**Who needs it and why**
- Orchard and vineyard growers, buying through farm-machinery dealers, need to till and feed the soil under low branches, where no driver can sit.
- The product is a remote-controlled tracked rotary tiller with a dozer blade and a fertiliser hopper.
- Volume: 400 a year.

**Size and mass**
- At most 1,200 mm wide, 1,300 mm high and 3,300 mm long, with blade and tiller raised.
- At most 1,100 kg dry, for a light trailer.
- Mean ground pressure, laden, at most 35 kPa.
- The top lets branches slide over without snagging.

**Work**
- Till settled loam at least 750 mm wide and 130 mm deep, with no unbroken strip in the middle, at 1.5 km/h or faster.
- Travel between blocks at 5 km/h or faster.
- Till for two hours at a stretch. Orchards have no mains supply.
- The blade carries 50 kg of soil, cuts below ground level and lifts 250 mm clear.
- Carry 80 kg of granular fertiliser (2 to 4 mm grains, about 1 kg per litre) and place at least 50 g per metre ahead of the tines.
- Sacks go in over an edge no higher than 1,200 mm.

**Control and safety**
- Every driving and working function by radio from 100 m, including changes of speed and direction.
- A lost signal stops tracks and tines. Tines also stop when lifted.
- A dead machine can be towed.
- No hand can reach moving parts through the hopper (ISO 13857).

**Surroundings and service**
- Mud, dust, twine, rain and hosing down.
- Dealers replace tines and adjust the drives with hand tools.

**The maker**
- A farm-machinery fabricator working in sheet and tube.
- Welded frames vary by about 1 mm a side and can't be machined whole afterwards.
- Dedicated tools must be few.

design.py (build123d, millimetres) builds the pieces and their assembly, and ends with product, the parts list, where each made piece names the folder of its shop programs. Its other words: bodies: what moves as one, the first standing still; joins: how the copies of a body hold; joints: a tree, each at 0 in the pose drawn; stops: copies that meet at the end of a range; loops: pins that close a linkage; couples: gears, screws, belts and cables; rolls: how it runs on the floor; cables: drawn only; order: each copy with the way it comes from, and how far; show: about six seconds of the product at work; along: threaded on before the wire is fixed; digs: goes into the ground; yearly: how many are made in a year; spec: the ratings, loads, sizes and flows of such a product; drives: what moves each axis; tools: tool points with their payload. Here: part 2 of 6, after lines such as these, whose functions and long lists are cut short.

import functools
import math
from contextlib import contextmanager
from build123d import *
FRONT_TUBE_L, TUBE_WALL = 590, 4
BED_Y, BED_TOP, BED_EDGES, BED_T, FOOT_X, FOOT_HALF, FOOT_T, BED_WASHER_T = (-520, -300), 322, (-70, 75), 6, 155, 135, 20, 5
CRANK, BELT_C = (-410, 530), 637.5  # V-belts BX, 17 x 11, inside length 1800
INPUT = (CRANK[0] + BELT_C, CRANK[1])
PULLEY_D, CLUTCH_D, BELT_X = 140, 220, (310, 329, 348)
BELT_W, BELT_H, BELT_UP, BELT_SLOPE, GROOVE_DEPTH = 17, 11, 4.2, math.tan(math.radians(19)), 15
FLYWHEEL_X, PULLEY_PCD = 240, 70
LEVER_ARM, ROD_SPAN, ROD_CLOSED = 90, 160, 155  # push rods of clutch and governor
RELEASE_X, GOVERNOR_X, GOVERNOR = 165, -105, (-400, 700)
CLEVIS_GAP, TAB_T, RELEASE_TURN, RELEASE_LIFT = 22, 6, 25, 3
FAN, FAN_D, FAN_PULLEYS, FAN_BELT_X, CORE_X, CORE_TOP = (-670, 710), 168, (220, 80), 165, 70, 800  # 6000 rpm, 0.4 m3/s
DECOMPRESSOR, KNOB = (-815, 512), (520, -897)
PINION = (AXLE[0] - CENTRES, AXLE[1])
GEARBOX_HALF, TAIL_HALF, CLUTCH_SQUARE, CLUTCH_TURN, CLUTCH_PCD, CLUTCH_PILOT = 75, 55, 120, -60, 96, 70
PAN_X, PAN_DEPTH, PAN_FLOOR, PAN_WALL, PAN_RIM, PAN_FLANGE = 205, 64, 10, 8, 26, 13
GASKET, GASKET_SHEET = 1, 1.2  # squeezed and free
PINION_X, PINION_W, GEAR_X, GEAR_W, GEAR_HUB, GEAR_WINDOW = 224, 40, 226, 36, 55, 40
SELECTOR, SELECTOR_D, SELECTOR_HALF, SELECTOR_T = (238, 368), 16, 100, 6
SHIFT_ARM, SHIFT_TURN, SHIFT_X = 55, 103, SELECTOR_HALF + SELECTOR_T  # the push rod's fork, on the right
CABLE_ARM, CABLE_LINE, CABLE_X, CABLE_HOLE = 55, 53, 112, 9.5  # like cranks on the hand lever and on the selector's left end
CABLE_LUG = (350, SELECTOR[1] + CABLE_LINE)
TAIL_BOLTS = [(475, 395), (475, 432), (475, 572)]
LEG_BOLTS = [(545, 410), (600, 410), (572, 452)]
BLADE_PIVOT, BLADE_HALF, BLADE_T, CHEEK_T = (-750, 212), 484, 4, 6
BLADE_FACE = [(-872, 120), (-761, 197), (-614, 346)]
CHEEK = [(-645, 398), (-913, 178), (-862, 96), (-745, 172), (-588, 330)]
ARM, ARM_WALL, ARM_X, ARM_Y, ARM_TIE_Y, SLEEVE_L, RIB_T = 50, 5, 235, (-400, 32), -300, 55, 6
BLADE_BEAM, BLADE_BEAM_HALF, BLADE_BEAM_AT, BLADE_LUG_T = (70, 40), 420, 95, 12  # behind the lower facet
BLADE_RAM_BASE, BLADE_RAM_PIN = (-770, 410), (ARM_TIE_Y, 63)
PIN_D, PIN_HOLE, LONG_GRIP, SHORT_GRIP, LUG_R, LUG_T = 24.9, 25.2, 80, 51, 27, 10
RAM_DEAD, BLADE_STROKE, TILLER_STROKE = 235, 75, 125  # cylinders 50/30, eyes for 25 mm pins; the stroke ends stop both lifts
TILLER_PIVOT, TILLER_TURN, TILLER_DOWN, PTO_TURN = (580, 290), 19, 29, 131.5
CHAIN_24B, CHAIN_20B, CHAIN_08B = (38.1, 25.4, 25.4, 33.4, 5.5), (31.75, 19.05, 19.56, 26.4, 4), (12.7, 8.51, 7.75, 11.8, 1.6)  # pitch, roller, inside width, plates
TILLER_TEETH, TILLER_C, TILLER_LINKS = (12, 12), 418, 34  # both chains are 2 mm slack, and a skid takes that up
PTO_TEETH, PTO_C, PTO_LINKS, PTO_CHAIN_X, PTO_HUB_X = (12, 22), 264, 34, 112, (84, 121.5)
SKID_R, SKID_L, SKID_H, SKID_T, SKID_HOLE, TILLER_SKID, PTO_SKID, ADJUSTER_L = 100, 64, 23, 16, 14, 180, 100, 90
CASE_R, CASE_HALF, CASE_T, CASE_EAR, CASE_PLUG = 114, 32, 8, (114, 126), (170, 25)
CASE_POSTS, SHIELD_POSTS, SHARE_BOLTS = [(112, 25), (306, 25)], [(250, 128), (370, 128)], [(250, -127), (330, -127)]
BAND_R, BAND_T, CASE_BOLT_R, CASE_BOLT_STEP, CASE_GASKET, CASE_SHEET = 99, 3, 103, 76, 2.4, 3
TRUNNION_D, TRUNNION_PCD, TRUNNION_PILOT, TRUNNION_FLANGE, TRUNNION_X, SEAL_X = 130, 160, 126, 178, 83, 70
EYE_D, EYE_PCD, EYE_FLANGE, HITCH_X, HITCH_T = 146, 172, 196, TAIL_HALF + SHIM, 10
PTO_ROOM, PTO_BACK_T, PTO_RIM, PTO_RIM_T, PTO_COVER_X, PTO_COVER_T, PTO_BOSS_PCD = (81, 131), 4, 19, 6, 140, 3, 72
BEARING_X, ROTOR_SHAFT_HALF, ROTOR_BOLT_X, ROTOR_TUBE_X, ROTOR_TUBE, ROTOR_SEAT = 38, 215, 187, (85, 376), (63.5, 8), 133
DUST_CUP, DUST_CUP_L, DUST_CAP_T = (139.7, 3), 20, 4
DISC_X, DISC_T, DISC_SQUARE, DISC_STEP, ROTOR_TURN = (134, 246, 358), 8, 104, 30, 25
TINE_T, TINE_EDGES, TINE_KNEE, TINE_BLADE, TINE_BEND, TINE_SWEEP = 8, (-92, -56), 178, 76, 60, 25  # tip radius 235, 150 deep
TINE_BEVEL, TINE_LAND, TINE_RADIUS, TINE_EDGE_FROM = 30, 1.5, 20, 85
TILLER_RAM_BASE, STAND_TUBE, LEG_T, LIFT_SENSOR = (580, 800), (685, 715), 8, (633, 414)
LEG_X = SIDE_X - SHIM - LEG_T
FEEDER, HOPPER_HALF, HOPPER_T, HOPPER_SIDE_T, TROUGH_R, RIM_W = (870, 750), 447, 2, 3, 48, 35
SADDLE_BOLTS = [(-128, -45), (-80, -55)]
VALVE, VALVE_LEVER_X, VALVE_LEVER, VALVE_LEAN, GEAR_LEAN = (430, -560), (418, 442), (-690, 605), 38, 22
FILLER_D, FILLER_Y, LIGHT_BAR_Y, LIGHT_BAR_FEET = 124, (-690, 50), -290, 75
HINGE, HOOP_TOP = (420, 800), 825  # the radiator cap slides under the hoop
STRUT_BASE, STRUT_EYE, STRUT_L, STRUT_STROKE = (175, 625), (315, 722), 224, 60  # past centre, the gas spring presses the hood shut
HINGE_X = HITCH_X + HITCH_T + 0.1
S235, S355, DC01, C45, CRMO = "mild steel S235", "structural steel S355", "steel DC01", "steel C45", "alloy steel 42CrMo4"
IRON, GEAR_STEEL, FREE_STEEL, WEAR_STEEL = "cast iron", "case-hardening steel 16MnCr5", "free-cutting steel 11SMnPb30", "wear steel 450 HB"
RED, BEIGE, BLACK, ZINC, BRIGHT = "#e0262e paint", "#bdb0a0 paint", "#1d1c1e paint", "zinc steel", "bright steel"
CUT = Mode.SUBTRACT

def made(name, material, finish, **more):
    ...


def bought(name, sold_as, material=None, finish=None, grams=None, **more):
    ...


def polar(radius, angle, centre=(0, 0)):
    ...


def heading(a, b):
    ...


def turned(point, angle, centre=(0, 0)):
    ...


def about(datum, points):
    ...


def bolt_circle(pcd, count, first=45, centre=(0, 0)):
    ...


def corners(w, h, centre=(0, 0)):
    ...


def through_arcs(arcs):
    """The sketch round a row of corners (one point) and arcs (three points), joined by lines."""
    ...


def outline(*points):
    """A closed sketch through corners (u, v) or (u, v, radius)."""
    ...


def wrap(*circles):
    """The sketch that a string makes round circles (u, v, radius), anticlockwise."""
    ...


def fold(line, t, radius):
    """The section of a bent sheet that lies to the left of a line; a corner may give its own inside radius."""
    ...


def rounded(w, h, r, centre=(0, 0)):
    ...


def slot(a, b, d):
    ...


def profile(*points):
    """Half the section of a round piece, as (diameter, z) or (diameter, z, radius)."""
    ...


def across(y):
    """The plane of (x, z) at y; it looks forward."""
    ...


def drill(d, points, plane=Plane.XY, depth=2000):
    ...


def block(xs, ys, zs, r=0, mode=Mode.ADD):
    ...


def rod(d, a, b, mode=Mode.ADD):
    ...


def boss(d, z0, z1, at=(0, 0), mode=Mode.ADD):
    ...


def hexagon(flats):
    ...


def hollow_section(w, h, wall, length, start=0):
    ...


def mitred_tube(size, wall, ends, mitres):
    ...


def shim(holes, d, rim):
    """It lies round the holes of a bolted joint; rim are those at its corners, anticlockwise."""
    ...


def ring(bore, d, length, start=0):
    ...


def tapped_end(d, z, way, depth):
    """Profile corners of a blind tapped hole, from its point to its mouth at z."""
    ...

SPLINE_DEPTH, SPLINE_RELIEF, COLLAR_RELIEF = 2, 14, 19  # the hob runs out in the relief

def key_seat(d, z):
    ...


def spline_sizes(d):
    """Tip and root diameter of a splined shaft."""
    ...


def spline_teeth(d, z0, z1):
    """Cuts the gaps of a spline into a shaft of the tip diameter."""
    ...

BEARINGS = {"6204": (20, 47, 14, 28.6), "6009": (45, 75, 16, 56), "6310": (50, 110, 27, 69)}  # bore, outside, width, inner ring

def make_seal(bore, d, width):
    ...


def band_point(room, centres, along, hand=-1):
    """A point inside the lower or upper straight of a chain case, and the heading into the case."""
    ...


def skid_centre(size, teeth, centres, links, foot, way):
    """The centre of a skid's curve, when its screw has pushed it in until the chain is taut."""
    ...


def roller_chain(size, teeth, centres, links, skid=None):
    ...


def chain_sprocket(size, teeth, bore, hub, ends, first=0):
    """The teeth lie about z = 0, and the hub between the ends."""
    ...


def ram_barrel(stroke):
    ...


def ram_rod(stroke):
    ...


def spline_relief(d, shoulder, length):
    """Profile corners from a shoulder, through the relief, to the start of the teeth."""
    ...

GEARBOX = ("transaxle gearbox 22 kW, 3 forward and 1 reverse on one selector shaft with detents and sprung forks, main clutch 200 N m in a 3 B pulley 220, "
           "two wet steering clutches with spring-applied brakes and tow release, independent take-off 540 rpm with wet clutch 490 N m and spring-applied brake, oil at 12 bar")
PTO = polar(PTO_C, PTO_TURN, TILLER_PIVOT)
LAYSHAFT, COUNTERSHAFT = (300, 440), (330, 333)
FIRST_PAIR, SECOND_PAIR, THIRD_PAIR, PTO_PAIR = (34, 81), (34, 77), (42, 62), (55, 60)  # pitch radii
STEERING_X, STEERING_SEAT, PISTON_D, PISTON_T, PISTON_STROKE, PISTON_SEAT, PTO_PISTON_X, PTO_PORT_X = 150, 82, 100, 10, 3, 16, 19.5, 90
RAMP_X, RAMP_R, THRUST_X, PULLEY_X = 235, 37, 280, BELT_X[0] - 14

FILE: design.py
CLUTCH_PLATES, CLUTCH_PINS = (PULLEY_X + 12.1, PULLEY_X + 34), bolt_circle(164, 3)


@bought("Steering clutch housing", GEARBOX, "cast iron", "#4a4f55 paint", 6500)
def make_steering_clutch_housing():
    length, port = PAN_X - GEARBOX_HALF, STEERING_X - GEARBOX_HALF
    with BuildPart() as housing:
        extrude(rounded(146, 146, 13), 12)
        revolve(profile((0, 0), (130, 0), (130, length - 30), (118, length - 20), (118, length), (CLUTCH_PILOT - 0.05, length), (CLUTCH_PILOT - 0.05, length + 8), (0, length + 8)), Axis.Z)
        rod(26, (0, 0, port), (-STEERING_SEAT, 0, port))  # oil here frees the brake and closes the clutch
        extrude(Plane((0, 0, port + 30), z_dir=(-1, 0, 0)) * hexagon(17), STEERING_SEAT)  # screw that frees the brake for towing
        drill(38.1, [(0, 0)])
        boss(PISTON_D + 0.1, PISTON_SEAT, 92, mode=CUT)
        boss(112, PISTON_SEAT + PISTON_T + 1, 92, mode=CUT)
        drill(11, corners(CLUTCH_SQUARE, CLUTCH_SQUARE))
        drill(8, [p for s in (-1, 1) for p in bolt_circle(CLUTCH_PCD, 4, 45 + s * CLUTCH_TURN)], Plane.XY.offset(length), 16)  # for either hand
    return housing.part


@bought("Steering clutch output", GEARBOX, "steel", BRIGHT, 3500)
def make_steering_clutch_output():
    drum, seat, tip = PISTON_SEAT + PISTON_T + PISTON_STROKE, PINION_X - GEARBOX_HALF, spline_sizes(30)[0]
    clip = seat + PINION_W + 0.1
    with BuildPart() as output:
        revolve(profile((0, drum), (108, drum), (108, 91.9), (38, 91.9), (38, seat), (tip, seat), (tip, clip), (28.6, clip), (28.6, clip + 1.6), (tip, clip + 1.6),
                        (tip, clip + 4), (0, clip + 4)), Axis.Z)
        spline_teeth(30, seat, clip + 4)
    return output.part


@bought("Clutch piston", GEARBOX, "steel", BRIGHT, 520)
def make_clutch_piston():
    with BuildPart() as piston:  # 8 kN on the plates at 12 bar, of which the brake's springs take 3
        ring(38.1, PISTON_D, PISTON_T)
    return piston.part


@bought("Gearbox case", GEARBOX, "cast iron", "#4a4f55 paint", 42000)
def make_gearbox_case():
    w = GEARBOX_HALF
    shaft, pto, eye, selector, lug, *inner = about(PINION, [INPUT, PTO, STRUT_BASE, SELECTOR, CABLE_LUG, LAYSHAFT, COUNTERSHAFT])
    with BuildPart() as case:
        extrude(wrap((0, 0, 76), (56, 345, 25), (*shaft, 72), (-150, 150, 45)), w, both=True)
        extrude(Rot(0, 0, CLUTCH_TURN) * rounded(148, 148, 14), w, both=True)
        block((60, 142), (145, 362), (-TAIL_HALF, TAIL_HALF))  # tail for the hitch
        block((-130, 50), (360, 380), (-62, 62), 4)  # selector cover
        for v in (110, 240):
            block((-175, 76), (v, v + 8), (-w - 6, w + 6), 2)  # ribs
        boss(84, 0, RELEASE_X - 10.2, shaft)
        boss(60, 0, BELT_X[0] - 25, shaft)
        block((shaft[0] - 4, shaft[0] + 4), (shaft[1], shaft[1] + 33), (RAMP_X + 10, THRUST_X - 2))  # feather for the release sleeve
        boss(92, -TRUNNION_X, 0, pto)
        boss(50, -TRUNNION_X - 0.9, 0, pto)
        boss(40, 0, PTO_PORT_X, pto)  # oil here frees the take-off's brake and closes its clutch
        boss(30, 0.3 - SELECTOR_HALF, SELECTOR_HALF - 0.3, selector)
        drill(SELECTOR_D + 0.1, [selector])
        block((lug[0] - 6, lug[0] + 6), (lug[1] - 14, lug[1] + 14), (w - 4, CABLE_X + 14), 2)  # holds the sheath of the hand lever's cable
        rod(CABLE_HOLE, (lug[0] - 6, lug[1], CABLE_X), (lug[0] + 6, lug[1], CABLE_X), CUT)
        extrude(Plane.XY.offset(HINGE_X - 23.2) * wrap((eye[0] - 10, 330, 0), (eye[0] + 45, 330, 0), (*eye, 12)), 13)
        drill(8, [eye])
        extrude(wrap((0, 0, 68), (56, 345, 14), (*shaft, 64), (-150, 150, 37)), w - 26, both=True, mode=CUT)  # oil bath
        boss(126, -46, PTO_PISTON_X - PISTON_T - 1, pto, CUT)
        boss(112, PTO_PISTON_X - PISTON_T - 1, PTO_PISTON_X, pto)
        boss(64, PTO_PISTON_X, w, pto)
        boss(PISTON_D + 0.1, 0, PTO_PISTON_X, pto, CUT)
        for at in inner:
            boss(30.1, 3 - w, w - 3, at, CUT)
        drill(38.1, [(0, 0)])
        boss(30.1, 0, BELT_X[0], shaft, CUT)
        boss(38.1, -PTO_HUB_X[0], w - 3, pto, CUT)
        drill(8, bolt_circle(PTO_BOSS_PCD, 4, PTO_TURN, pto), Plane.XY.offset(-TRUNNION_X), 16)
        for s in (-1, 1):
            drill(10, [turned(p, CLUTCH_TURN) for p in corners(CLUTCH_SQUARE, CLUTCH_SQUARE)], Plane.XY.offset(s * w), 22)
            drill(12, about(PINION, TAIL_BOLTS), Plane.XY.offset(s * TAIL_HALF), 24)
    return case.part


@bought("Gearbox input shaft", GEARBOX, "steel", BRIGHT, 4200)
def make_gearbox_input_shaft():
    with BuildPart() as shaft:
        boss(29.98, 0.1, BELT_X[2] + 13)
        boss(2 * FIRST_PAIR[0], 20, 44)
        boss(40, BELT_X[0] - 24.8, PULLEY_X - 0.1)
        boss(150, *CLUTCH_PLATES)  # the main clutch's driven plates
    return shaft.part


@bought("Gearbox PTO shaft", GEARBOX, "steel", BRIGHT, 5200)
def make_gearbox_pto_shaft():
    end = 1 - PTO_HUB_X[1]
    with BuildPart() as shaft:
        boss(38, -PTO_HUB_X[0], GEARBOX_HALF - 3.1)
        boss(spline_sizes(36)[0], end, 0)
        boss(2 * PTO_PAIR[1], -44, -20)
        boss(108, -20, PTO_PISTON_X - PISTON_T - PISTON_STROKE)  # clutch drum
        spline_teeth(36, end, -PTO_HUB_X[0])
        drill(12, [(0, 0)], Plane.XY.offset(end), 24)
    return shaft.part


def gear_shaft(d, half, *gears):
    with BuildPart() as shaft:
        boss(d, -half, half)
        for radius, z0, z1 in gears:
            boss(2 * radius, z0, z1)
    return shaft.part


@bought("Gearbox layshaft", GEARBOX, "steel", BRIGHT, 6400)
def make_gearbox_layshaft():
    return gear_shaft(30, GEARBOX_HALF - 3.1, (FIRST_PAIR[1], 20, 44), (SECOND_PAIR[0], -12, 12), (PTO_PAIR[0], -44, -20))


@bought("Gearbox countershaft", GEARBOX, "steel", BRIGHT, 4900)
def make_gearbox_countershaft():
    return gear_shaft(30, GEARBOX_HALF - 3.1, (SECOND_PAIR[1], -12, 12), (THIRD_PAIR[0], -44, -20))


@bought("Gearbox centre shaft", GEARBOX, "steel", BRIGHT, 3600)
def make_gearbox_centre_shaft():
    return gear_shaft(38, GEARBOX_HALF + PISTON_SEAT + PISTON_T + PISTON_STROKE - 0.1, (THIRD_PAIR[1], -44, -20))


@bought("Gearbox selector shaft", GEARBOX, "steel", ZINC, 670)
def make_gearbox_selector_shaft():
    swivel = polar(CABLE_ARM, 90 + GEAR_LEAN - SHIFT_TURN)
    with BuildPart() as selector:  # its detents lie evenly over the hand lever's swing: first (tilling), second, third, neutral, reverse
        boss(SELECTOR_D, -SHIFT_X, SHIFT_X)
        boss(26, -SHIFT_X - CLEVIS_GAP, -SHIFT_X)
        for z in (-SHIFT_X, -SHIFT_X - CLEVIS_GAP - SELECTOR_T):  # fork for the push rod
            extrude(Plane.XY.offset(z) * wrap((0, 0, 14), (SHIFT_ARM, 0, 10)), SELECTOR_T)
        extrude(Plane.XY.offset(SELECTOR_HALF) * wrap((0, 0, 14), (*swivel, 10)), SELECTOR_T)  # crank and swivel for the cable
        boss(14, SHIFT_X, CABLE_X + 7, swivel)
        drill(6.1, [(SHIFT_ARM, 0)], Plane.XY.offset(-SHIFT_X), 2 * CLEVIS_GAP)
    return selector.part


@bought("Clutch release lever", GEARBOX, "steel", ZINC, 1900)
def make_clutch_release_lever():
    rise = RELEASE_LIFT / (RAMP_R * math.radians(RELEASE_TURN))
    ramp = outline((-12, -1), (12, -1), (12, 3 - 12 * rise), (-12, 3 + 12 * rise))
    with BuildPart() as lever:
        for z, t in ((0, -10), (CLEVIS_GAP, 8)):  # fork for the push rod
            extrude(Plane.XY.offset(z) * wrap((0, 0, 44), (LEVER_ARM, 0, 10)), t)
        boss(86, 0, RAMP_X - RELEASE_X)
        for at in bolt_circle(2 * RAMP_R, 3, -RELEASE_TURN / 2):  # ramps that push the release sleeve
            extrude(Plane((*at, RAMP_X - RELEASE_X), (-at[1], at[0], 0), (*at, 0)) * ramp, 4, both=True)
        drill(60.1, [(0, 0)])
        drill(5, [(LEVER_ARM, 0)])
        boss(6.1, 1, 40, (LEVER_ARM, 0), CUT)
    return lever.part


@bought("Clutch release sleeve", GEARBOX, "steel", ZINC, 1100)
def make_clutch_release_sleeve():
    nose = RAMP_X + 3 - RELEASE_LIFT / 2 + 4.1
    with BuildPart() as sleeve:
        ring(60.1, 86, THRUST_X - RAMP_X - 8, RAMP_X + 8)
        ring(60.1, 104, 16, THRUST_X - 16)  # throw-out bearing
        for at in bolt_circle(2 * RAMP_R, 3, -90):  # noses that ride on the ramps
            boss(7, nose, RAMP_X + 9, at)
            with Locations((*at, nose)):
                Sphere(4)
        block((-4.1, 4.1), (0, 33.2), (RAMP_X + 7, THRUST_X), mode=CUT)
    return sleeve.part


@bought("Clutch pressure plate", GEARBOX, "steel", BRIGHT, 2800)
def make_clutch_pressure_plate():
    with BuildPart() as plate:  # the throw-out bearing lifts it off the driven plates by a thrust ring and three pins
        ring(62, 176, 6, THRUST_X + 0.1)
        ring(40, 176, 10, CLUTCH_PLATES[1] + 0.1)
        for at in CLUTCH_PINS:
            boss(10, THRUST_X + 1, CLUTCH_PLATES[1] + 1, at)
    return plate.part


# ---------------------------------------------------------------- Engine and belt drive
ENGINE = "horizontal single-cylinder water-cooled diesel engine 22 kW at 2200 rpm, 95 N m, radiator with belt-driven fan, 12 V starter, 350 W alternator, fuel stop valve"
CORE_Y, SCOOP_Y, SCOOP_T = (-378, -142), (-362, -166), 1.5  # from the crank
SCOOP_BOLTS = [(-50, y) for y in (-320, -200)]


@bought("Engine block", ENGINE, "cast iron", "#30343a paint", 108000)
def make_engine_block():
    base = BED_TOP - CRANK[1]
    governor, shaft = about(CRANK, [GOVERNOR, DECOMPRESSOR])
    anchor = (governor[0] - ROD_SPAN, governor[1] - LEVER_ARM)
    with BuildPart() as engine:
        block((-170, 175), (base + 5, 195), (-90, 90), 20)  # crankcase
        block((-FOOT_HALF, FOOT_HALF), (base, base + FOOT_T), (-FOOT_X - 18, FOOT_X + 18))
        block((-300, -150), (-78, 90), (-80, 80), 12)  # cylinder
        block((-375, -296), (-74, 74), (-76, 76), 8)  # head
        block((-440, -365), (-55, 55), (-62, 62), 15)  # rocker cover
        extrude(Plane.XY.offset(-120) * wrap((0, -15, 75), (-110, -40, 50)), 35)  # timing cover
        boss(140, 0, 125)
        block((150, 215), (-160, -100), (60, 90))  # starter bracket
        for at in (governor, anchor):
            boss(22, GOVERNOR_X + 10.1 * (at == governor), 0, at)
        block((-175, CORE_Y[1] + 2), (90, 200), (-91, 91), mode=CUT)  # seat of the radiator
        boss(60.1, -120, 125, mode=CUT)
        boss(10.1, GOVERNOR_X, -70, governor, CUT)
        boss(16.1, 20, 70, shaft, CUT)
        drill(5, [anchor], Plane.XY.offset(GOVERNOR_X), 12)
        drill(8, [(-50, 0), (50, 0)], Plane.XY.offset(-120), 16)
        drill(13.5, [(y - CRANK[0], s * FOOT_X) for y in BED_Y for s in (-1, 1)], across(base), 30)
    return engine.part


@bought("Engine flywheel", ENGINE, "cast iron", "#26282b paint", 48000)
def make_engine_flywheel():
    x = FLYWHEEL_X
    with BuildPart() as wheel:
        revolve(profile((0, -119), (60, -119), (60, 125.2), (90, 125.2), (90, FAN_BELT_X - 11), (FAN_PULLEYS[0], FAN_BELT_X - 11), (FAN_PULLEYS[0], x - 60),
                        (390, x - 60), (390, x - 46), (380, x - 46), (380, x - 4), (372, x), (290, x), (280, x - 20),
                        (140, x - 20), (130, x), (39.95, x), (39.95, x + 8), (0, x + 8)), Axis.Z)
        drill(12, bolt_circle(PULLEY_PCD, 3), Plane.XY.offset(x), 22)
    return wheel.part


@bought("Engine radiator", ENGINE, "aluminium", "#18181a paint", 9000)
def make_engine_radiator():
    u, top, (fan,) = FILLER_Y[0] - CRANK[0], CORE_TOP - CRANK[1], about(CRANK, [FAN])
    with BuildPart() as radiator:
        extrude(outline((CORE_Y[0], 90), (CORE_Y[1], 90), (CORE_Y[1], top, 8), (CORE_Y[0], top, 16)), CORE_X, both=True)
        extrude([rounded(8, 160, 1, (fan[0] + 10 * k, fan[1])) for k in range(-10, 11)], CORE_X, both=True, mode=CUT)  # air ways of the core
        block((CORE_Y[0] + 8, CORE_Y[1] - 8), (92, top - 2), (CORE_X, CORE_X + 16))  # fan shroud
        block((CORE_Y[0] + 10, CORE_Y[1] - 10), (94, top - 4), (CORE_X, CORE_X + 14), mode=CUT)
        boss(FAN_D + 7, CORE_X + 14, CORE_X + 62, fan)
        boss(FAN_D + 3, CORE_X + 10, CORE_X + 62, fan, CUT)
        for at in bolt_circle(FAN_D + 5, 4, 45, fan):
            rod(8, (*fan, CORE_X + 56), (*at, CORE_X + 56))
        for d in range(58, FAN_D, 20):  # finger guard
            add(Pos(*fan, CORE_X + 56) * Solid.make_torus(d / 2, 1.25))
        boss(40, CORE_X + 50.1, FAN_BELT_X - 11.1, fan)  # the fan's bearing
        boss(15.1, CORE_X + 40, FAN_BELT_X, fan, CUT)
        rod(44, (u, top - 5, 0), (u, top + 6, 0))
        rod(66, (u, top + 6, 0), (u, top + 18, 0))
        drill(6, [(y, x) for x, y in SCOOP_BOLTS], across(top), 9)
    return radiator.part


@bought("Engine fan", ENGINE, "aluminium", "aluminium", 900)
def make_engine_fan():
    x = FAN_BELT_X
    with BuildPart() as fan:
        revolve(profile((0, CORE_X + 18), (50, CORE_X + 18), (50, CORE_X + 50), (15, CORE_X + 50), (15, x - 11), (FAN_PULLEYS[1] + 8, x - 11), (FAN_PULLEYS[1] + 8, x - 8), (FAN_PULLEYS[1], x - 8),
                        (FAN_PULLEYS[1], x + 8), (FAN_PULLEYS[1] + 8, x + 8), (FAN_PULLEYS[1] + 8, x + 11), (0, x + 11)), Axis.Z)
        for at in bolt_circle(20, 7):
            extrude(Plane((*at, CORE_X + 34), (-at[1], at[0], 0), (*at, 0)) * Rot(0, 0, -40) * outline(*corners(38, 2)), FAN_D / 2 - 11.5)
    return fan.part


@bought("Fan belt", "elastic ribbed belt 6 PJ 1120", "rubber", "black rubber", 60)
def make_fan_belt():
    loop = lambda out: wrap(*about(CRANK, [(*at, d / 2 + out) for at, d in zip((CRANK, FAN), FAN_PULLEYS)]))
    with BuildPart() as belt:  # without its ribs
        extrude(loop(3.5), 7, both=True)
        extrude(loop(0), 7, both=True, mode=CUT)
    return belt.part


SCOOP = [(-38, 0), (-80, 0), (-160, -26), (-215, -100), (-215, -180)]  # x, and z from the radiator's top


@made("Air scoop", DC01, BLACK)
def make_air_scoop():
    # The fan draws outside air up from the gap between nose and right box; it leaves by the open belly, the grille and the left box's vent
    with BuildPart() as scoop:
        extrude(across(SCOOP_Y[1]) * fold(SCOOP[::-1], SCOOP_T, 3), SCOOP_Y[1] - SCOOP_Y[0])
        drill(6.6, SCOOP_BOLTS)
    return scoop.part


@made("Scoop cheek", DC01, BLACK)
def make_scoop_cheek():
    with BuildPart() as cheek:
        extrude(outline((-CORE_X - 1, 0), *[(*p, 3) for p in SCOOP[1:-1]], SCOOP[-1], (-CORE_X - 1, SCOOP[-1][1] + 4)), SCOOP_T)
    return cheek.part


@bought("Engine silencer", ENGINE, "steel", "#3a3632 paint", 3500)
def make_engine_silencer():
    with BuildPart() as silencer:  # below the fan's outlet
        rod(44, (-335, 0, 76), (-335, 0, 130))
        rod(104, (-335, -160, 168), (-335, 50, 168))
        rod(38, (-335, -230, 168), (-335, -160, 168))
        rod(34, (-335, -230, 168), (-335, -170, 168), CUT)
    return silencer.part


@bought("Engine air cleaner", ENGINE, "steel", BLACK, 2000)
def make_engine_air_cleaner():
    with BuildPart() as cleaner:
        rod(48, (-335, -35, -76), (-335, -35, -135))
        rod(104, (-335, -170, -172), (-335, 0, -172))
        rod(116, (-335, 0, -172), (-335, 30, -172))
    return cleaner.part


@bought("Engine starter", ENGINE, "steel", BLACK, 6000)
def make_engine_starter():
    with BuildPart() as starter:
        boss(90, -90, 60, (225, -130))
        boss(44, -40, 58, (225, -68))
        block((215, 262), (-160, -100), (59, 178))
    return starter.part


@bought("Governor lever", ENGINE, "steel", ZINC, 120)
def make_governor_lever():
    with BuildPart() as lever:
        extrude(wrap((0, 0, 13), (LEVER_ARM, 0, 9)), -10)
        boss(10, -34.9, 0)
        drill(5, [(LEVER_ARM, 0)])
    return lever.part


@bought("Decompressor shaft", ENGINE, "steel", ZINC, 90)
def make_decompressor_shaft():
    with BuildPart() as shaft:
        boss(16, 20.1, 85)
        boss(20, 62.5, 88)
        boss(HAND_ROD_D + 0.1, 66, 88, mode=CUT)
        drill(4, [(0, HAND_PIN_X)], Plane.YZ)
    return shaft.part


KNOB_DEEP = 21  # the knob tightens on the rod's end
HAND_ROD = [(68, 0), (316, 0), (346, KNOB[1] - DECOMPRESSOR[0]), (KNOB[0] + KNOB_DEEP, KNOB[1] - DECOMPRESSOR[0])]
HAND_ROD_D, HAND_ROD_BEND, HAND_PIN_X = 12, 25, 78


@made("Decompressor lever", C45, ZINC)
def make_decompressor_lever():
    with BuildPart() as lever:
        with BuildLine() as path:
            FilletPolyline(*HAND_ROD, radius=HAND_ROD_BEND)
        with BuildSketch(Plane.YZ.offset(HAND_ROD[0][0])):
            Circle(HAND_ROD_D / 2)
        sweep(path=path.wire())
        drill(4, [(HAND_PIN_X, 0)], Plane.XZ, HAND_ROD_D)
    return lever.part


@bought("Spring pin", "spring pin ISO 8752 4 x 20", "spring steel", "blackened steel", 1.3)
def make_spring_pin():
    with BuildPart() as pin:
        ring(2.4, 4.06, 20, -10)
    return pin.part


@bought("Ball knob", "ball knob DIN 319 C40, M12, black", "bakelite", "black plastic", 42, threads=[{"male": False, "d": 12, "pitch": 1.75, "from": [0, 0, 0], "to": [0, 0, KNOB_DEEP]}])
def make_ball_knob():
    with BuildPart() as knob:
        with Locations((0, 0, 17)):
            Sphere(20)
        split(bisect_by=Plane.XY)
        drill(HAND_ROD_D, [(0, 0)], depth=KNOB_DEEP)
    return knob.part


def belt_grooves(pitch_d, datum):
    rim, floor = pitch_d + 2 * BELT_UP, BELT_W / 2 - GROOVE_DEPTH * BELT_SLOPE
    return [(d, x - datum + z) for x in BELT_X for d, z in ((rim, -BELT_W / 2), (rim - 2 * GROOVE_DEPTH, -floor), (rim - 2 * GROOVE_DEPTH, floor), (rim, BELT_W / 2))]


@made("Engine pulley", IRON, "blackened steel")
def make_engine_pulley():
    rim, start, end = PULLEY_D + 2 * BELT_UP, BELT_X[0] - 14 - FLYWHEEL_X, BELT_X[2] + 14 - FLYWHEEL_X
    with BuildPart() as pulley:
        revolve(profile((42, 0), (118, 0), (118, start), (rim, start), *belt_grooves(PULLEY_D, FLYWHEEL_X), (rim, end), (102, end), (102, 14), (40, 14), (40, 1)), Axis.Z)
        drill(13, bolt_circle(PULLEY_PCD, 3))
    return pulley.part


@bought("Clutch pulley", GEARBOX, "cast iron", "#4a4f55 paint", 8400)
def make_clutch_pulley():
    rim, end = CLUTCH_D + 2 * BELT_UP, BELT_X[2] - BELT_X[0] + 28
    with BuildPart() as clutch:
        revolve(profile((0, 0), (rim, 0), *belt_grooves(CLUTCH_D, PULLEY_X), (rim, end), (180, end), (174, end - 12), (70, end - 12), (64, end), (0, end)), Axis.Z)
        for at in bolt_circle(124, 6):
            boss(26, end - 13, end - 1, at)  # spring cups
        boss(180, 12, end - 18, mode=CUT)
        drill(30.1, [(0, 0)])
        drill(10.1, CLUTCH_PINS, depth=13)
    return clutch.part


@bought("V-belt", "raw-edge V-belt BX, 17 x 11, inside length 1800", "rubber", "black rubber", 341)
def make_v_belt():
    top, low = PULLEY_D / 2 + BELT_UP, BELT_W / 2 - BELT_H * BELT_SLOPE
    loop = lambda out: wrap((0, 0, top + out), (BELT_C, 0, CLUTCH_D / 2 + BELT_UP + out))
    with BuildPart() as belt:
        extrude(loop(0), BELT_W / 2, both=True)
        loft([Plane.XY.offset(z) * loop(out) for z, out in ((-BELT_W / 2 - BELT_SLOPE, 1), (-low, -BELT_H), (low, -BELT_H), (BELT_W / 2 + BELT_SLOPE, 1))], ruled=True, mode=CUT)
    return belt.part


@bought("Gear pump", "hydraulic gear pump 4 cm3, 160 bar, tang drive", "aluminium", "aluminium", 2400)
def make_gear_pump():
    with BuildPart() as pump:
        extrude(wrap((-50, 0, 13), (0, 0, 40), (50, 0, 13), (0, 0, 40)), 10)
        extrude(Plane.XY.offset(10) * rounded(72, 96, 20, (0, 14)), 80)
        rod(26, (-46, 14, 55), (46, 14, 55))  # ports G 3/8
        drill(9, [(-50, 0), (50, 0)], depth=12)
    return pump.part


PUSH_ROD = "electric linear actuator 12 V 5 A, 500 N, 30 mm/s, stroke 50, with potentiometer"


@bought("Actuator housing", PUSH_ROD, "aluminium", "aluminium", 670)
def make_actuator_housing():
    with BuildPart() as housing:
        extrude(Plane.YZ.offset(14) * slot((0, 0), (38, 0), 44), 30)
        boss(20, -10, 10)
        block((0, 15), (-10, 10), (-10, 10))
        rod(33, (40, 0, 0), (ROD_CLOSED - 20, 0, 0))
        rod(34, (40, 38, 0), (102, 38, 0))
        rod(20.1, (42, 0, 0), (ROD_CLOSED, 0, 0), CUT)
        drill(6.1, [(0, 0)])
    return housing.part


@bought("Actuator rod", PUSH_ROD, "stainless steel", "chrome", 217)
def make_actuator_rod():
    with BuildPart() as push:
        rod(19.9, (42 - ROD_CLOSED, 0, 0), (0, 0, 0))
        block((-9, 9), (-10, 10), (-10, 10))
        drill(6.1, [(0, 0)])
    return push.part


CLEVIS_PIN_L, CLEVIS_PIN_HOLE = 40, 36.8


@bought("Clevis pin", "clevis pin ISO 2341 B 6 x 40", "steel", ZINC, 10)
def make_clevis_pin():
    with BuildPart() as clevis_pin:
        revolve(profile((0, -CLEVIS_PIN_L), (4.8, -CLEVIS_PIN_L), (5.96, 1 - CLEVIS_PIN_L), (5.96, 0), (10, 0), (10, 1), (8, 2), (0, 2)), Axis.Z)
        drill(1.6, [(0, -CLEVIS_PIN_HOLE)], Plane.YZ)
    return clevis_pin.part


@bought("R-clip", "R-clip, wire 1.2, for a 6 mm pin", "spring steel", ZINC, 0.6, flexible=True)
def make_r_clip():
    with BuildPart() as r_clip:
        with BuildLine() as path:
            FilletPolyline((-10, 0), (22, 0), (22, 9), (14, 9), (4, 2), (0, 4), (-3.6, 2.2), (-9, 5), radius=3)
        with BuildSketch(Plane.YZ.offset(-10)):
            Circle(0.6)
        sweep(path=path.wire())
    return r_clip.part


# ---------------------------------------------------------------- Blade
BLADE_SLOPES = [heading(*BLADE_FACE[:2]), heading(*BLADE_FACE[1:])]
EDGE_HALF, EDGE_W, EDGE_T, EDGE_OUT, EDGE_BEVEL, EDGE_LAND = BLADE_HALF - 1, 70, 8, 14, 30, 3
EDGE_HOLES = [(x, 42) for x in range(-450, 451, 90)]  # flush screws hold the wear edge
EDGE_SCREWS = [Plane((*polar(v - EDGE_OUT, BLADE_SLOPES[0], BLADE_FACE[0]), x), (0, 0, 1), (*polar(1, BLADE_SLOPES[0] + 90), 0)) for x, v in EDGE_HOLES]
EDGE_HOLE, EDGE_SINK = 6.6, 13.44  # for ISO 10642 M6


@bought("Edge screw", "ISO10642 M6x20", finish="blackened steel")
def make_edge_screw():
    with BuildPart() as screw:
        revolve(profile((0, 0), (EDGE_SINK, 0), (6, 3 - EDGE_SINK / 2), (6, -19.4), (4.8, -20), (0, -20)), Axis.Z)
        extrude(hexagon(4), -2.5, mode=CUT)
    return screw.part


@made("Blade", S235, "#2f2a2c paint")
def make_blade():
    with BuildPart() as blade:
        extrude(fold([polar(28, BLADE_SLOPES[1] - 90, BLADE_FACE[2]), *BLADE_FACE[::-1]], BLADE_T, 5), BLADE_HALF, both=True)
        with Locations(*EDGE_SCREWS):
            CounterSinkHole(EDGE_HOLE / 2, EDGE_SINK / 2, 2 * BLADE_T, 90)
    return blade.part


@made("Blade cheek", S235, BLACK)
def make_blade_cheek():
    with BuildPart() as cheek:
        extrude(outline(*[(*p, 5) for p in CHEEK]), CHEEK_T)
    return cheek.part


@made("Cutting edge", C45, "#2f2a2c paint")
def make_cutting_edge():
    run = (EDGE_T - EDGE_LAND) / math.tan(math.radians(EDGE_BEVEL))
    with BuildPart() as edge:
        extrude(Plane.YZ * outline((0, 0), (EDGE_W, 0), (EDGE_W, EDGE_T), (run, EDGE_T), (0, EDGE_LAND)), EDGE_HALF, both=True)
        drill(EDGE_HOLE, EDGE_HOLES)
    return edge.part


def behind_blade(along, deep):
    """A point behind the blade's lower facet."""
    return polar(BLADE_T + deep, BLADE_SLOPES[0] - 90, polar(along, BLADE_SLOPES[0], BLADE_FACE[0]))


ARM_KNEE, BEAM_BACK = (ARM_Y[0], 0), behind_blade(BLADE_BEAM_AT, BLADE_BEAM[1])
BLADE_STRUT_L, BLADE_STRUT_SLOPE = round(math.dist(ARM_KNEE, BEAM_BACK) - 0.3, 1), round(2 * heading(ARM_KNEE, BEAM_BACK)) / 2
BLADE_STRUT_MITRES = (90 - BLADE_STRUT_SLOPE / 2, round(2 * BLADE_SLOPES[0]) / 2 + 90 - BLADE_STRUT_SLOPE)


@made("Blade rib", S235, BLACK)
def make_blade_rib():
    (low, high), (wide, deep) = BLADE_SLOPES, BLADE_BEAM
    back = [polar(BLADE_T, high - 90, polar(-30, high, BLADE_FACE[2])),
            polar(BLADE_T / math.cos(math.radians(high - low) / 2), (low + high) / 2 - 90, BLADE_FACE[1]),
            *[behind_blade(BLADE_BEAM_AT + u, v) for u, v in ((wide / 2, 0), (wide / 2, deep), (4 - wide / 2, deep))]]
    with BuildPart() as rib:
        extrude(outline(*back, (-500, 18, 100), (-400, -19, 60), (-335, -19), (-335, 19), (-410, 25, 40), (-490, 80, 60)), RIB_T)
        drill(80, [(-635, 180)])
    return rib.part

@made("Blade beam", S355, BLACK)
def make_blade_beam():
    with BuildPart() as beam:
        hollow_section(*BLADE_BEAM, TUBE_WALL, 2 * BLADE_BEAM_HALF)
    return beam.part


@made("Blade strut", S355, BLACK)
def make_blade_strut():
    return mitred_tube(ARM, ARM_WALL, (0, BLADE_STRUT_L), BLADE_STRUT_MITRES)  # carries the push arm on to the beam


@made("Push arm", S355, BLACK)
def make_push_arm():
    with BuildPart() as arm:
        add(mitred_tube(ARM, ARM_WALL, ARM_Y, (BLADE_STRUT_MITRES[0], 0)))
        drill(34, [(0, 0)], Plane.XZ)
    return arm.part


@made("Arm sleeve", S355, BLACK)
def make_arm_sleeve():
    h = SLEEVE_L / 2
    with BuildPart() as sleeve:
        revolve(profile((29, -h), (33.9, -h), (33.9, h), (29, h), (28, h - 0.5), (28, 0.5 - h)), Axis.Z)
    return sleeve.part


@bought("Arm bush", "wrapped composite bush 25 x 28 x 25", "bronze", "bronze", 22)
def make_arm_bush():
    with BuildPart() as bush:
        ring(25, 28.06, 25)
    return bush.part


@made("Arm tie", S355, BLACK)
def make_arm_tie():
    with BuildPart() as tie:
        hollow_section(ARM, ARM, ARM_WALL, 2 * ARM_X - ARM)
    return tie.part


@made("Arm lug", S355, BLACK)
def make_arm_lug():
    low = ARM / 2 - BLADE_RAM_PIN[1]
    with BuildPart() as lug:
        extrude(wrap((-ARM / 2, low, 0), (ARM / 2, low, 0), (0, 0, LUG_R)), LUG_T)
        drill(PIN_HOLE, [(0, 0)])
    return lug.part


BLADE_RAM, TILLER_RAM = [f"welded double-acting hydraulic cylinder, bore 50, rod 30, stroke {stroke}, eyes 25, 180 bar, with load-holding lock valve" for stroke in (BLADE_STROKE, TILLER_STROKE)]


@bought("Blade ram barrel", BLADE_RAM, "steel", BLACK, 3162)
def make_blade_ram_barrel():
    return ram_barrel(BLADE_STROKE)


@bought("Blade ram rod", BLADE_RAM, "steel, hard chromed", "chrome", 2163)
def make_blade_ram_rod():
    return ram_rod(BLADE_STROKE)


@bought("Tiller ram barrel", TILLER_RAM, "steel", BLACK, 3497)
def make_tiller_ram_barrel():
    return ram_barrel(TILLER_STROKE)


@bought("Tiller ram rod", TILLER_RAM, "steel, hard chromed", "chrome", 2437)
def make_tiller_ram_rod():
    return ram_rod(TILLER_STROKE)


# ---------------------------------------------------------------- Hitch and hopper stand
EYE_BOLTS, EYE_TAPPED = [polar(EYE_PCD / 2, a) for a in range(72, 289, 54)], (EYE_PCD / 2, 0)
EYE_T, NIPPLE_TURN, NIPPLE_DEEP = TRUNNION_X - HITCH_X - HITCH_T, 36, 8
EYE_NIPPLE = Plane((*polar(EYE_FLANGE / 2, NIPPLE_TURN), EYE_T / 2), z_dir=(*polar(1, NIPPLE_TURN), 0))


@made("Hitch plate", S235, BLACK)
def make_hitch_plate():
    y, z = STAND_TUBE
    with BuildPart() as plate:
        extrude(wrap(*about(TILLER_PIVOT, [(*TILLER_PIVOT, EYE_FLANGE / 2 + 8), (*LIFT_SENSOR, 14), (575, 480, 0), (560, 610, 0), (y - 25, z - 22, 0), (y - 25, z + 22, 0), (505, 715, 0),
                                           (*HINGE, 16), (454, 690, 0), (454, 370, 0)])), HITCH_T)
        drill(EYE_D + 0.3, [(0, 0)])
        block((0, 150), (-TRUNNION_D / 2 - 1, TRUNNION_D / 2 + 1), (0, HITCH_T), mode=CUT)  # the trunnion goes in from behind
        drill(10, EYE_BOLTS)
        drill(13.5, about(TILLER_PIVOT, TAIL_BOLTS))
        drill(12.5, about(TILLER_PIVOT, [LIFT_SENSOR]))
        drill(10.2, about(TILLER_PIVOT, [HINGE]))
    return plate.part


@made("Tail shim", DC01, ZINC)
def make_tail_shim():
    return shim(TAIL_BOLTS, 13.5, (0, 2))


@made("Leg shim", DC01, ZINC)
def make_leg_shim():
    return shim(LEG_BOLTS, 13.5, (0, 1, 2))


@made("Saddle shim", DC01, ZINC)
def make_saddle_shim():
    return shim(SADDLE_BOLTS, 11, (0, 1))


SENSOR_L, SENSOR_GAP, SENSOR_NUT_T = 55, 5, 4


@bought("Lift sensor", "inductive proximity sensor M12 x 1, range 8 mm, PNP, normally closed, 10-30 V 0.2 W, IP67", "brass", "chrome", 30,
        threads=[{"male": True, "d": 12, "pitch": 1, "from": [0, 0, 0], "to": [0, 0, SENSOR_L - 10]}])
def make_lift_sensor():
    with BuildPart() as sensor:  # the chain case covers it as the tines leave the ground, and the rotor stops
        boss(12, 0, SENSOR_L - 10)
        boss(10, 0, SENSOR_L)
    return sensor.part


@bought("Sensor nut", "thin nut M12 x 1, 17 across flats", "brass", "chrome", 4, threads=[{"male": False, "d": 12, "pitch": 1, "from": [0, 0, 0], "to": [0, 0, SENSOR_NUT_T]}])
def make_sensor_nut():
    with BuildPart() as nut:
        extrude(hexagon(17), SENSOR_NUT_T)
        drill(12, [(0, 0)])
    return nut.part


@made("Stand tube", S235, BLACK)
def make_stand_tube():
    with BuildPart() as tube:
        hollow_section(ARM, ARM, TUBE_WALL, 2 * LEG_X)
    return tube.part


@made("Stand leg", S235, BLACK)
def make_stand_leg():
    with BuildPart() as leg:
        extrude(outline(*about(STAND_TUBE, [(522, 388, 8), (622, 388, 8), (655, 560, 80), (812, 674, 8), (812, 716, 8), (725, 750, 8), (648, 750, 8), (522, 450, 40)])), LEG_T)
        drill(13.5, about(STAND_TUBE, LEG_BOLTS))
        drill(11, about(STAND_TUBE, [turned(p, 0, FEEDER) for p in SADDLE_BOLTS]))
    return leg.part


@made("Stand lug", S355, BLACK)
def make_stand_lug():
    y, z = STAND_TUBE
    with BuildPart() as lug:
        extrude(wrap(*about(TILLER_RAM_BASE, [(*TILLER_RAM_BASE, LUG_R), (y - 66, z + 71, 0), (y - 36, z - 15, 0), (y - 25, z - 15, 0), (y - 25, z + 25, 0), (y + 18, z + 25, 0),
                                              (y - 55, z + 100, 20)])), LUG_T)
        drill(PIN_HOLE, [(0, 0)])
    return lug.part


@made("Pivot eye", IRON, BLACK)
def make_pivot_eye():
    with BuildPart() as eye:
        revolve(profile((TRUNNION_D + 2, -11.7), (EYE_D - 2, -11.7), (EYE_D, -10.7), (EYE_D, 0), (EYE_FLANGE, 0), (EYE_FLANGE, EYE_T), (TRUNNION_D, EYE_T), (TRUNNION_D, -10.7)), Axis.Z)
        drill(11, EYE_BOLTS)
        drill(10, [EYE_TAPPED])  # for the take-off's chain case
        drill(5, [(0, 0)], EYE_NIPPLE, EYE_FLANGE / 2)
        drill(6, [(0, 0)], EYE_NIPPLE, NIPPLE_DEEP)
    return eye.part


GREASE_NIPPLE_D = 6  # thread, major diameter
GREASE_NIPPLE_DEEP = 5.5  # length of the thread
GREASE_NIPPLE_AF = 7  # hexagon, across flats
GREASE_NIPPLE_BODY = 3  # height of the hexagon
GREASE_NIPPLE_ANGLE = 0  # the head's lean from the thread's axis
GREASE_NIPPLE_Z = 3  # height at which the head's axis leaves the thread's
GREASE_NIPPLE_OUT = 0  # along the head's axis to its foot
GREASE_NIPPLE_HEAD = 6.5  # diameter of the head's bead, which the coupler grips


@bought("Grease nipple", "grease nipple M6, DIN 71412 A, straight", "steel", ZINC, 3, threads=[{"male": True, "d": 6, "pitch": 1, "from": [0, 0, 0], "to": [0, 0, -5.5]}])
def make_grease_nipple():
    lean = math.radians(GREASE_NIPPLE_ANGLE)
    along = (math.sin(lean), 0, math.cos(lean))
    with BuildPart() as nipple:
        Cylinder(GREASE_NIPPLE_D / 2, GREASE_NIPPLE_DEEP, align=(Align.CENTER, Align.CENTER, Align.MAX))
        chamfer(nipple.edges().group_by(Axis.Z)[0], 0.6)
        with BuildSketch():
            RegularPolygon(GREASE_NIPPLE_AF / 2, 6, major_radius=False, rotation=30)  # a flat faces +x
        extrude(amount=GREASE_NIPPLE_BODY)
        with BuildSketch(Plane(origin=(0, 0, GREASE_NIPPLE_Z), x_dir=(along[2], 0, -along[0]), z_dir=(0, -1, 0))):  # half the head
            f = GREASE_NIPPLE_OUT
            Polygon((0, 0), (3, 0), (3, f), (2.45, f + 1.4), (2.45, f + 2.8), (GREASE_NIPPLE_HEAD / 2, f + 3.8), (GREASE_NIPPLE_HEAD / 2, f + 4.9), (1.6, f + 7.5), (0, f + 7.5), align=None)
        revolve(axis=Axis((0, 0, GREASE_NIPPLE_Z), along))
        with Locations(Plane(origin=(0, 0, GREASE_NIPPLE_Z), x_dir=(along[2], 0, -along[0]), z_dir=along).offset(GREASE_NIPPLE_OUT + 7.5)):
            Cylinder(1, 1, mode=Mode.SUBTRACT)
            with Locations((0, 0, -0.9)):
                Sphere(0.9)  # the ball that closes it
        with Locations((0, 0, -GREASE_NIPPLE_DEEP)):
            Cylinder(1.25, GREASE_NIPPLE_DEEP + GREASE_NIPPLE_Z, align=(Align.CENTER, Align.CENTER, Align.MIN), mode=Mode.SUBTRACT)
    return nipple.part


# ---------------------------------------------------------------- Tiller
CASE_BOLTS = ([polar(CASE_BOLT_R, end + a, (u, 0)) for u, end in ((0, 180), (TILLER_C, 0)) for a in range(-80, 81, 40)]
              + [(TILLER_C / 2 + CASE_BOLT_STEP * k, s * CASE_BOLT_R) for k in range(-2, 3) for s in (-1, 1)])
TRUNNION_BOLTS = bolt_circle(TRUNNION_PCD, 8, 22.5)
CASE_ROOM, ADJUSTER_BOSS, PTO_BAND_W = (BAND_R - BAND_T,) * 2, (22, 12), PTO_COVER_X - GASKET - TRUNNION_X - PTO_BACK_T
TILLER_ADJUSTER, PTO_ADJUSTER, PTO_FILLER = band_point(CASE_ROOM, TILLER_C, TILLER_SKID), band_point(PTO_ROOM, PTO_C, PTO_SKID), band_point(PTO_ROOM, PTO_C, 215, 1)
TILLER_CHAIN, PTO_CHAIN = [(*chain, skid_centre(*chain, *adjuster)) for *chain, adjuster in ((CHAIN_24B, TILLER_TEETH, TILLER_C, TILLER_LINKS, TILLER_ADJUSTER),
                                                                                             (CHAIN_20B, PTO_TEETH, PTO_C, PTO_LINKS, PTO_ADJUSTER))]
PTO_BOLT_ROOM = [r + (BAND_T + PTO_RIM) / 2 for r in PTO_ROOM]
PTO_BOLTS = ([polar(PTO_BOLT_ROOM[0], a) for a in (120, 180, 240)] + [polar(PTO_BOLT_ROOM[1], a, (PTO_C, 0)) for a in range(-100, 101, 40)]
             + [band_point(PTO_BOLT_ROOM, PTO_C, along, hand)[0] for along in (60, 160) for hand in (-1, 1)])


def case_outline(r):
    return slot((0, 0), (TILLER_C, 0), 2 * r)


def pto_outline(out):
    return wrap((0, 0, PTO_ROOM[0] + out), (PTO_C, 0, PTO_ROOM[1] + out))


def band_plane(point, z):
    """The plane on a band's outside at one of its points."""
    return Plane((*polar(-BAND_T, point[1], point[0]), z), (0, 0, 1), (*polar(-1, point[1]), 0))


def band(room, centres, wide, z, *holes):
    with BuildPart() as strip:
        for out, mode in ((BAND_T, Mode.ADD), (0, CUT)):
            extrude(wrap((0, 0, room[0] + out), (centres, 0, room[1] + out)), wide, mode=mode)
        with Locations(band_plane(band_point(room, centres, centres / 2, 1), 0)):
            Box(3 * wide, 0.5, 4 * BAND_T, mode=CUT)  # welded seam
        for d, point in holes:
            drill(d, [(0, 0)], band_plane(point, z), 2 * BAND_T)
    return strip.part


@made("Chain case plate", S355, RED)
def make_chain_case_plate():
    r, (front, rear) = CASE_R, SHARE_BOLTS
    with BuildPart() as plate:
        extrude(wrap((0, 0, r), (TILLER_C, 0, r), *[(*p, 16) for p in SHIELD_POSTS[::-1]]), CASE_T)
        extrude(wrap((0, 0, r), (CASE_EAR[0] + 90, r, 0), (*CASE_EAR, 30)), CASE_T)  # ear for the ram
        extrude(wrap((front[0] - 40, -BAND_R, 0), (*front, 18), (*rear, 18), (rear[0] + 50, -BAND_R, 0)), CASE_T)  # lug for the centre share
        drill(TRUNNION_PILOT + 0.2, [(0, 0), (TILLER_C, 0)])
        drill(8, TRUNNION_BOLTS + about((-TILLER_C, 0), TRUNNION_BOLTS))
        drill(6.6, CASE_BOLTS)
        drill(14, [CASE_PLUG])
        drill(10.5, CASE_POSTS + SHIELD_POSTS)
        drill(12.5, SHARE_BOLTS)
        drill(PIN_HOLE, [CASE_EAR])
    return plate.part


@made("Chain case band", S235, RED)
def make_chain_case_band():
    return band(CASE_ROOM, TILLER_C, 2 * CASE_HALF - CASE_GASKET, CASE_HALF, (11, TILLER_ADJUSTER))


@made("Chain case gasket", "rubber NBR", "black rubber")
def make_chain_case_gasket():
    with BuildPart() as gasket:
        extrude(case_outline(CASE_R), CASE_SHEET)
        extrude(case_outline(BAND_R - 2 * BAND_T), CASE_SHEET, mode=CUT)
        drill(6.6, CASE_BOLTS)
        drill(48, [CASE_EAR])
    return gasket.part


@made("PTO case back", S235, BLACK)
def make_pto_case_back():
    with BuildPart() as back:  # it lies on flange sealant; the holes at the gearbox leave room for the hitch's scatter
        extrude(pto_outline(BAND_T), PTO_BACK_T)
        drill(54, [(0, 0)])
        drill(10, bolt_circle(PTO_BOSS_PCD, 4, 0))
        drill(TRUNNION_D + 3, [(PTO_C, 0)])
        drill(11, [turned(p, 180 - PTO_TURN, (PTO_C, 0)) for p in (*EYE_BOLTS, EYE_TAPPED)])
    return back.part


@made("PTO case band", S235, BLACK)
def make_pto_case_band():
    return band(PTO_ROOM, PTO_C, PTO_BAND_W, PTO_COVER_X - GASKET - PTO_CHAIN_X, (11, PTO_ADJUSTER), (15, PTO_FILLER))


def pto_frame(inside, t, hole):
    with BuildPart() as frame:
        extrude(pto_outline(PTO_RIM), t)
        if inside:
            extrude(pto_outline(inside), t, mode=CUT)
        drill(hole, PTO_BOLTS)
    return frame.part


@made("PTO case flange", S235, BLACK)
def make_pto_case_flange():
    return pto_frame(BAND_T + 0.1, PTO_RIM_T, 6)


@made("PTO case gasket", "rubber NBR", "black rubber")
def make_pto_case_gasket():
    return pto_frame(1, GASKET_SHEET, 6.6)


@made("PTO case cover", S235, BLACK)
def make_pto_case_cover():
    return pto_frame(None, PTO_COVER_T, 6.6)


@made("Adjuster boss", S235, BLACK)
def make_adjuster_boss():
    with BuildPart() as seat:
        ring(10, *ADJUSTER_BOSS)
    return seat.part


@made("Chain skid", C45, "blackened steel")
def make_chain_skid():
    span = math.degrees(math.asin(SKID_L / 2 / SKID_R))
    with BuildPart() as skid:  # it sits on its screw's tip and bears on the rollers of the slack run, between the link plates; it takes up 1.8% of wear
        extrude(through_arcs([[polar(SKID_R, 90 + k * span, (0, -SKID_R)) for k in (-1, 0, 1)], [(-SKID_L / 2, -SKID_H)], [(SKID_L / 2, -SKID_H)]]), SKID_T / 2, both=True)
        revolve(Plane((0, -SKID_H, 0), z_dir=(0, 1, 0)).location * profile((0, 0), (10.2, 0), (10.2, SKID_HOLE - 0.4), (0, SKID_HOLE + 2.65)), Axis.Y, mode=CUT)
    return skid.part


@made("Case post", FREE_STEEL, BRIGHT)
def make_case_post():
    half = [*tapped_end(10, CASE_HALF, 1, 20), (23, CASE_HALF), (24, CASE_HALF - 0.5)]
    with BuildPart() as post:
        revolve(profile(*half, *[(d, -z) for d, z in half[::-1]]), Axis.Z)
    return post.part


HOUSING_SEAT, HOUSING_END = BEARING_X + BEARINGS["6310"][2] + 0.3 - CASE_HALF, TRUNNION_X - CASE_HALF


@made("Tiller bearing housing", "ductile iron", BLACK)
def make_tiller_bearing_housing():
    d, seat, floor, end, neck = TRUNNION_D - 0.15, 110.02, HOUSING_SEAT, HOUSING_END, SEAL_X - CASE_HALF  # 110 H7: the standing ring slides in, with 0.6 of end float
    with BuildPart() as housing:  # seats for a bearing 6310 and a seal; the outside is the lift trunnion
        revolve(profile((112, 0), (TRUNNION_PILOT - 2, 0), (TRUNNION_PILOT, 1), (TRUNNION_PILOT, CASE_T), (TRUNNION_FLANGE, CASE_T), (TRUNNION_FLANGE, 18), (138, 18), (138, 23), (d, 23),
                        (d, end - 1), (d - 2, end), (82, end), (80, end - 1), (80, neck), (74, neck), (74, floor + 1.5), (98, floor + 1.5), (98, floor), (seat, floor), (seat, 1)), Axis.Z)
        drill(9, TRUNNION_BOLTS)
    return housing.part


def tiller_shaft_half(end):
    """From the sprocket's seat outward: bearing seat 50 k6, then the seal's track and the end."""
    seat = BEARING_X + BEARINGS["6310"][2]
    return [(59.98, BEARING_X - 0.5), (59, BEARING_X), (50.01, BEARING_X), (50.01, seat), (49.97, seat + 1), (49.97, end - 1), (48, end)]


def opposite(half):
    return [(d, -z) for d, z in half[::-1]]


JACKSHAFT_SPLINE = (1 - PTO_HUB_X[1], -PTO_HUB_X[0] - SPLINE_RELIEF)


def jackshaft_section():
    tip, shoulder, end = spline_sizes(48)[0], PTO_HUB_X[0], PTO_HUB_X[1] - 1
    driven_end = [*tiller_shaft_half(shoulder)[:-1], (tip, shoulder), *spline_relief(48, shoulder, SPLINE_RELIEF), (tip, end - 1), (tip - 2, end), *tapped_end(12, end, 1, 23)[::-1]]
    return [*opposite(driven_end), *tiller_shaft_half(shoulder), (0, shoulder)]


@made("Jackshaft", CRMO, BRIGHT)
def make_jackshaft():
    with BuildPart() as shaft:  # 31 MPa of bending; its nearer bearing takes 10 kN, of a static rating of 38
        revolve(profile(*jackshaft_section()), Axis.Z)
        spline_teeth(48, *JACKSHAFT_SPLINE)
        key_seat(60, 0)
    return shaft.part


@made("Rotor shaft", CRMO, BRIGHT)
def make_rotor_shaft():
    half = [*tiller_shaft_half(ROTOR_SHAFT_HALF), (0, ROTOR_SHAFT_HALF)]
    with BuildPart() as shaft:  # an outer tine that stalls the rotor bends it to 115 MPa and puts 24 kN on a bearing
        revolve(profile(*opposite(half), *half), Axis.Z)
        key_seat(60, 0)
        drill(16.25, [(0, -ROTOR_BOLT_X), (0, ROTOR_BOLT_X)], Plane.YZ)
    return shaft.part


def set_screw_thread(bore, hub, z):
    return [{"male": False, "d": 8, "pitch": 1.25, "from": [0, hub / 2, z], "to": [0, bore / 2, z]}]


@bought("Tiller sprocket", "sprocket 24B-1, 12 hardened teeth, bore 60, two keyways 18", C45, "steel", 4700)
def make_tiller_sprocket():
    return chain_sprocket(CHAIN_24B, TILLER_TEETH[0], 60, 96, (0.1 - BEARING_X, BEARING_X - 0.1))


PTO_HUB = [PTO_CHAIN_X - x for x in PTO_HUB_X[::-1]]


@bought("PTO sprocket", "sprocket 20B-1, 12 hardened teeth, splined bore JIS D 2001 36 x 16 x 2", C45, "steel", 1600)
def make_pto_sprocket():
    return chain_sprocket(CHAIN_20B, PTO_TEETH[0], 36, 53, PTO_HUB)


@bought("Jackshaft sprocket", "sprocket 20B-1, 22 hardened teeth, splined bore JIS D 2001 48 x 22 x 2", C45, "steel", 5900)
def make_jackshaft_sprocket():
    return chain_sprocket(CHAIN_20B, PTO_TEETH[1], 48, 80, PTO_HUB, PTO_PHASES[1] - TILLER_PHASES[0])


@bought("Tiller chain", "roller chain 24B-1, simplex, 34 pitches", "steel", "grey steel", 9200)
def make_tiller_chain():
    return roller_chain(*TILLER_CHAIN)


@bought("PTO chain", "roller chain 20B-1, simplex, 34 pitches", "steel", "grey steel", 4000)
def make_pto_chain():
    return roller_chain(*PTO_CHAIN)


@bought("Cassette seal", "cassette shaft seal 50 x 80 x 12, NBR, with three dirt lips", "rubber NBR", "black rubber", 110)
def make_cassette_seal():
    return make_seal(50, 80, 12)


ROTOR_BORE = ROTOR_TUBE[0] - 2 * ROTOR_TUBE[1]


@bought("Rotor plug", "ribbed end plug for a tube of 47.5 bore", "rubber NBR", "black rubber", 28)
def make_rotor_plug():
    d, ribs = ROTOR_TUBE[0], ROTOR_BORE + 1.5
    with BuildPart() as plug:
        revolve(profile((0, 4), (d - 6, 4), (d, 0), (ribs, 0), (ribs, -13), (ribs - 3, -15), (ribs - 9, -15), (ribs - 9, 0), (0, 0)), Axis.Z)
    return plug.part


@made("Rotor tube", S355, BLACK)
def make_rotor_tube():
    d, length, seat = ROTOR_TUBE[0], ROTOR_TUBE_X[1] - ROTOR_TUBE_X[0], 50.15  # bored; the welds draw it in by 0.1
    with BuildPart() as tube:
        revolve(profile((seat + 2, 0), (d, 0), (d, length), (ROTOR_BORE, length), (ROTOR_BORE, ROTOR_SEAT), (seat, ROTOR_SEAT), (seat, 1)), Axis.Z)
        drill(16.25, [(0, ROTOR_BOLT_X - ROTOR_TUBE_X[0])], Plane.YZ)
    return tube.part


@made("Dust cap", S235, BLACK)
def make_dust_cap():
    with BuildPart() as cap:
        ring(ROTOR_TUBE[0] + 0.3, DUST_CUP[0], DUST_CAP_T)
    return cap.part


@made("Dust cup", S235, BLACK)
def make_dust_cup():
    with BuildPart() as cup:  # it turns over the bearing housing, and keeps soil and twine from the seal
        ring(DUST_CUP[0] - 2 * DUST_CUP[1], DUST_CUP[0], DUST_CUP_L)
    return cup.part


@made("Rotor disc", S355, BLACK)
def make_rotor_disc():
    with BuildPart() as disc:
        extrude(rounded(DISC_SQUARE + 36, DISC_SQUARE + 36, 18), DISC_T / 2, both=True)
        drill(ROTOR_TUBE[0] + 0.3, [(0, 0)])
        drill(10.5, corners(DISC_SQUARE, DISC_SQUARE))
    return disc.part


TINE_SETBACK = (TINE_RADIUS + TINE_T) * math.tan(math.radians(TINE_BEND / 2))


def tine(hand):
    """An L blade about the rotor's axis; its leading edge is ground."""
    (lead, trail), h = TINE_EDGES, DISC_SQUARE / 2
    holes = [turned((-h, v), TINE_SWEEP) for v in (-h, h)]
    heel = [turned((-h + u, -h - 17), TINE_SWEEP) for u in (-16, 16)]
    knee = [(x, p[1] + (p[0] - x) / math.tan(math.radians(TINE_SWEEP))) for x, p in zip(TINE_EDGES, heel)]
    bevel = outline((lead, TINE_LAND), (lead + (TINE_T - TINE_LAND) / math.tan(math.radians(TINE_BEVEL)), TINE_T), (lead, TINE_T))
    with BuildPart() as blade:
        extrude(outline((*heel[0], 8), (*heel[1], 8), (*knee[1], 40), (trail, TINE_EDGE_FROM + 25), (lead, TINE_EDGE_FROM + 25), (*knee[0], 70)), TINE_T)
        extrude(Plane.YZ.offset(lead) * fold([(TINE_EDGE_FROM + 25, 0), (TINE_KNEE, 0), polar(TINE_BLADE, TINE_BEND, (TINE_KNEE, 0))], TINE_T, TINE_RADIUS), trail - lead)
        drill(10.5, holes)
        extrude(across(TINE_KNEE - TINE_SETBACK - 1) * bevel, TINE_KNEE - TINE_SETBACK - 1 - TINE_EDGE_FROM, mode=CUT)
        extrude(Pos(0, TINE_KNEE) * Rot(TINE_BEND, 0, 0) * (across(TINE_BLADE) * bevel), TINE_BLADE - TINE_SETBACK - 1, mode=CUT)
        if hand < 0:
            mirror(about=Plane.YZ, mode=Mode.REPLACE)
    return blade.part


@made("Left tine", C45, BLACK)
def make_left_tine():
    return tine(1)


@made("Right tine", C45, BLACK)
def make_right_tine():
    return tine(-1)


SHARE_HOLES = [turned((u - TILLER_C, v), -TILLER_DOWN) for u, v in SHARE_BOLTS]  # about the rotor, as it works
SHARE_SLEEVE, SHARE_THREAD, SHANK_T, SHARE_TOE, SHARE_RAKE, SHARE_SEAT = 22, 20, 12, (-190, -212), 25, 66
SHARE_L, SHARE_W, SHARE_T = 96, 106, 8  # 7 mm inside the tines on each side


@made("Share shank", S355, BLACK)
def make_share_shank():
    front, rear = SHARE_HOLES
    heel = polar(SHARE_SEAT, SHARE_RAKE, SHARE_TOE)
    with BuildPart() as shank:
        extrude(slot(front, rear, 40), SHANK_T / 2, both=True)
        extrude(outline(rear, front, polar(20, -90 - TILLER_DOWN, front), (heel[0], -125, 50), heel, SHARE_TOE, (-90, -200, 20), (-80, -140, 60), polar(20, -TILLER_DOWN, rear)), SHANK_T / 2, both=True)
        drill(SHARE_SLEEVE + 0.3, SHARE_HOLES)
    return shank.part
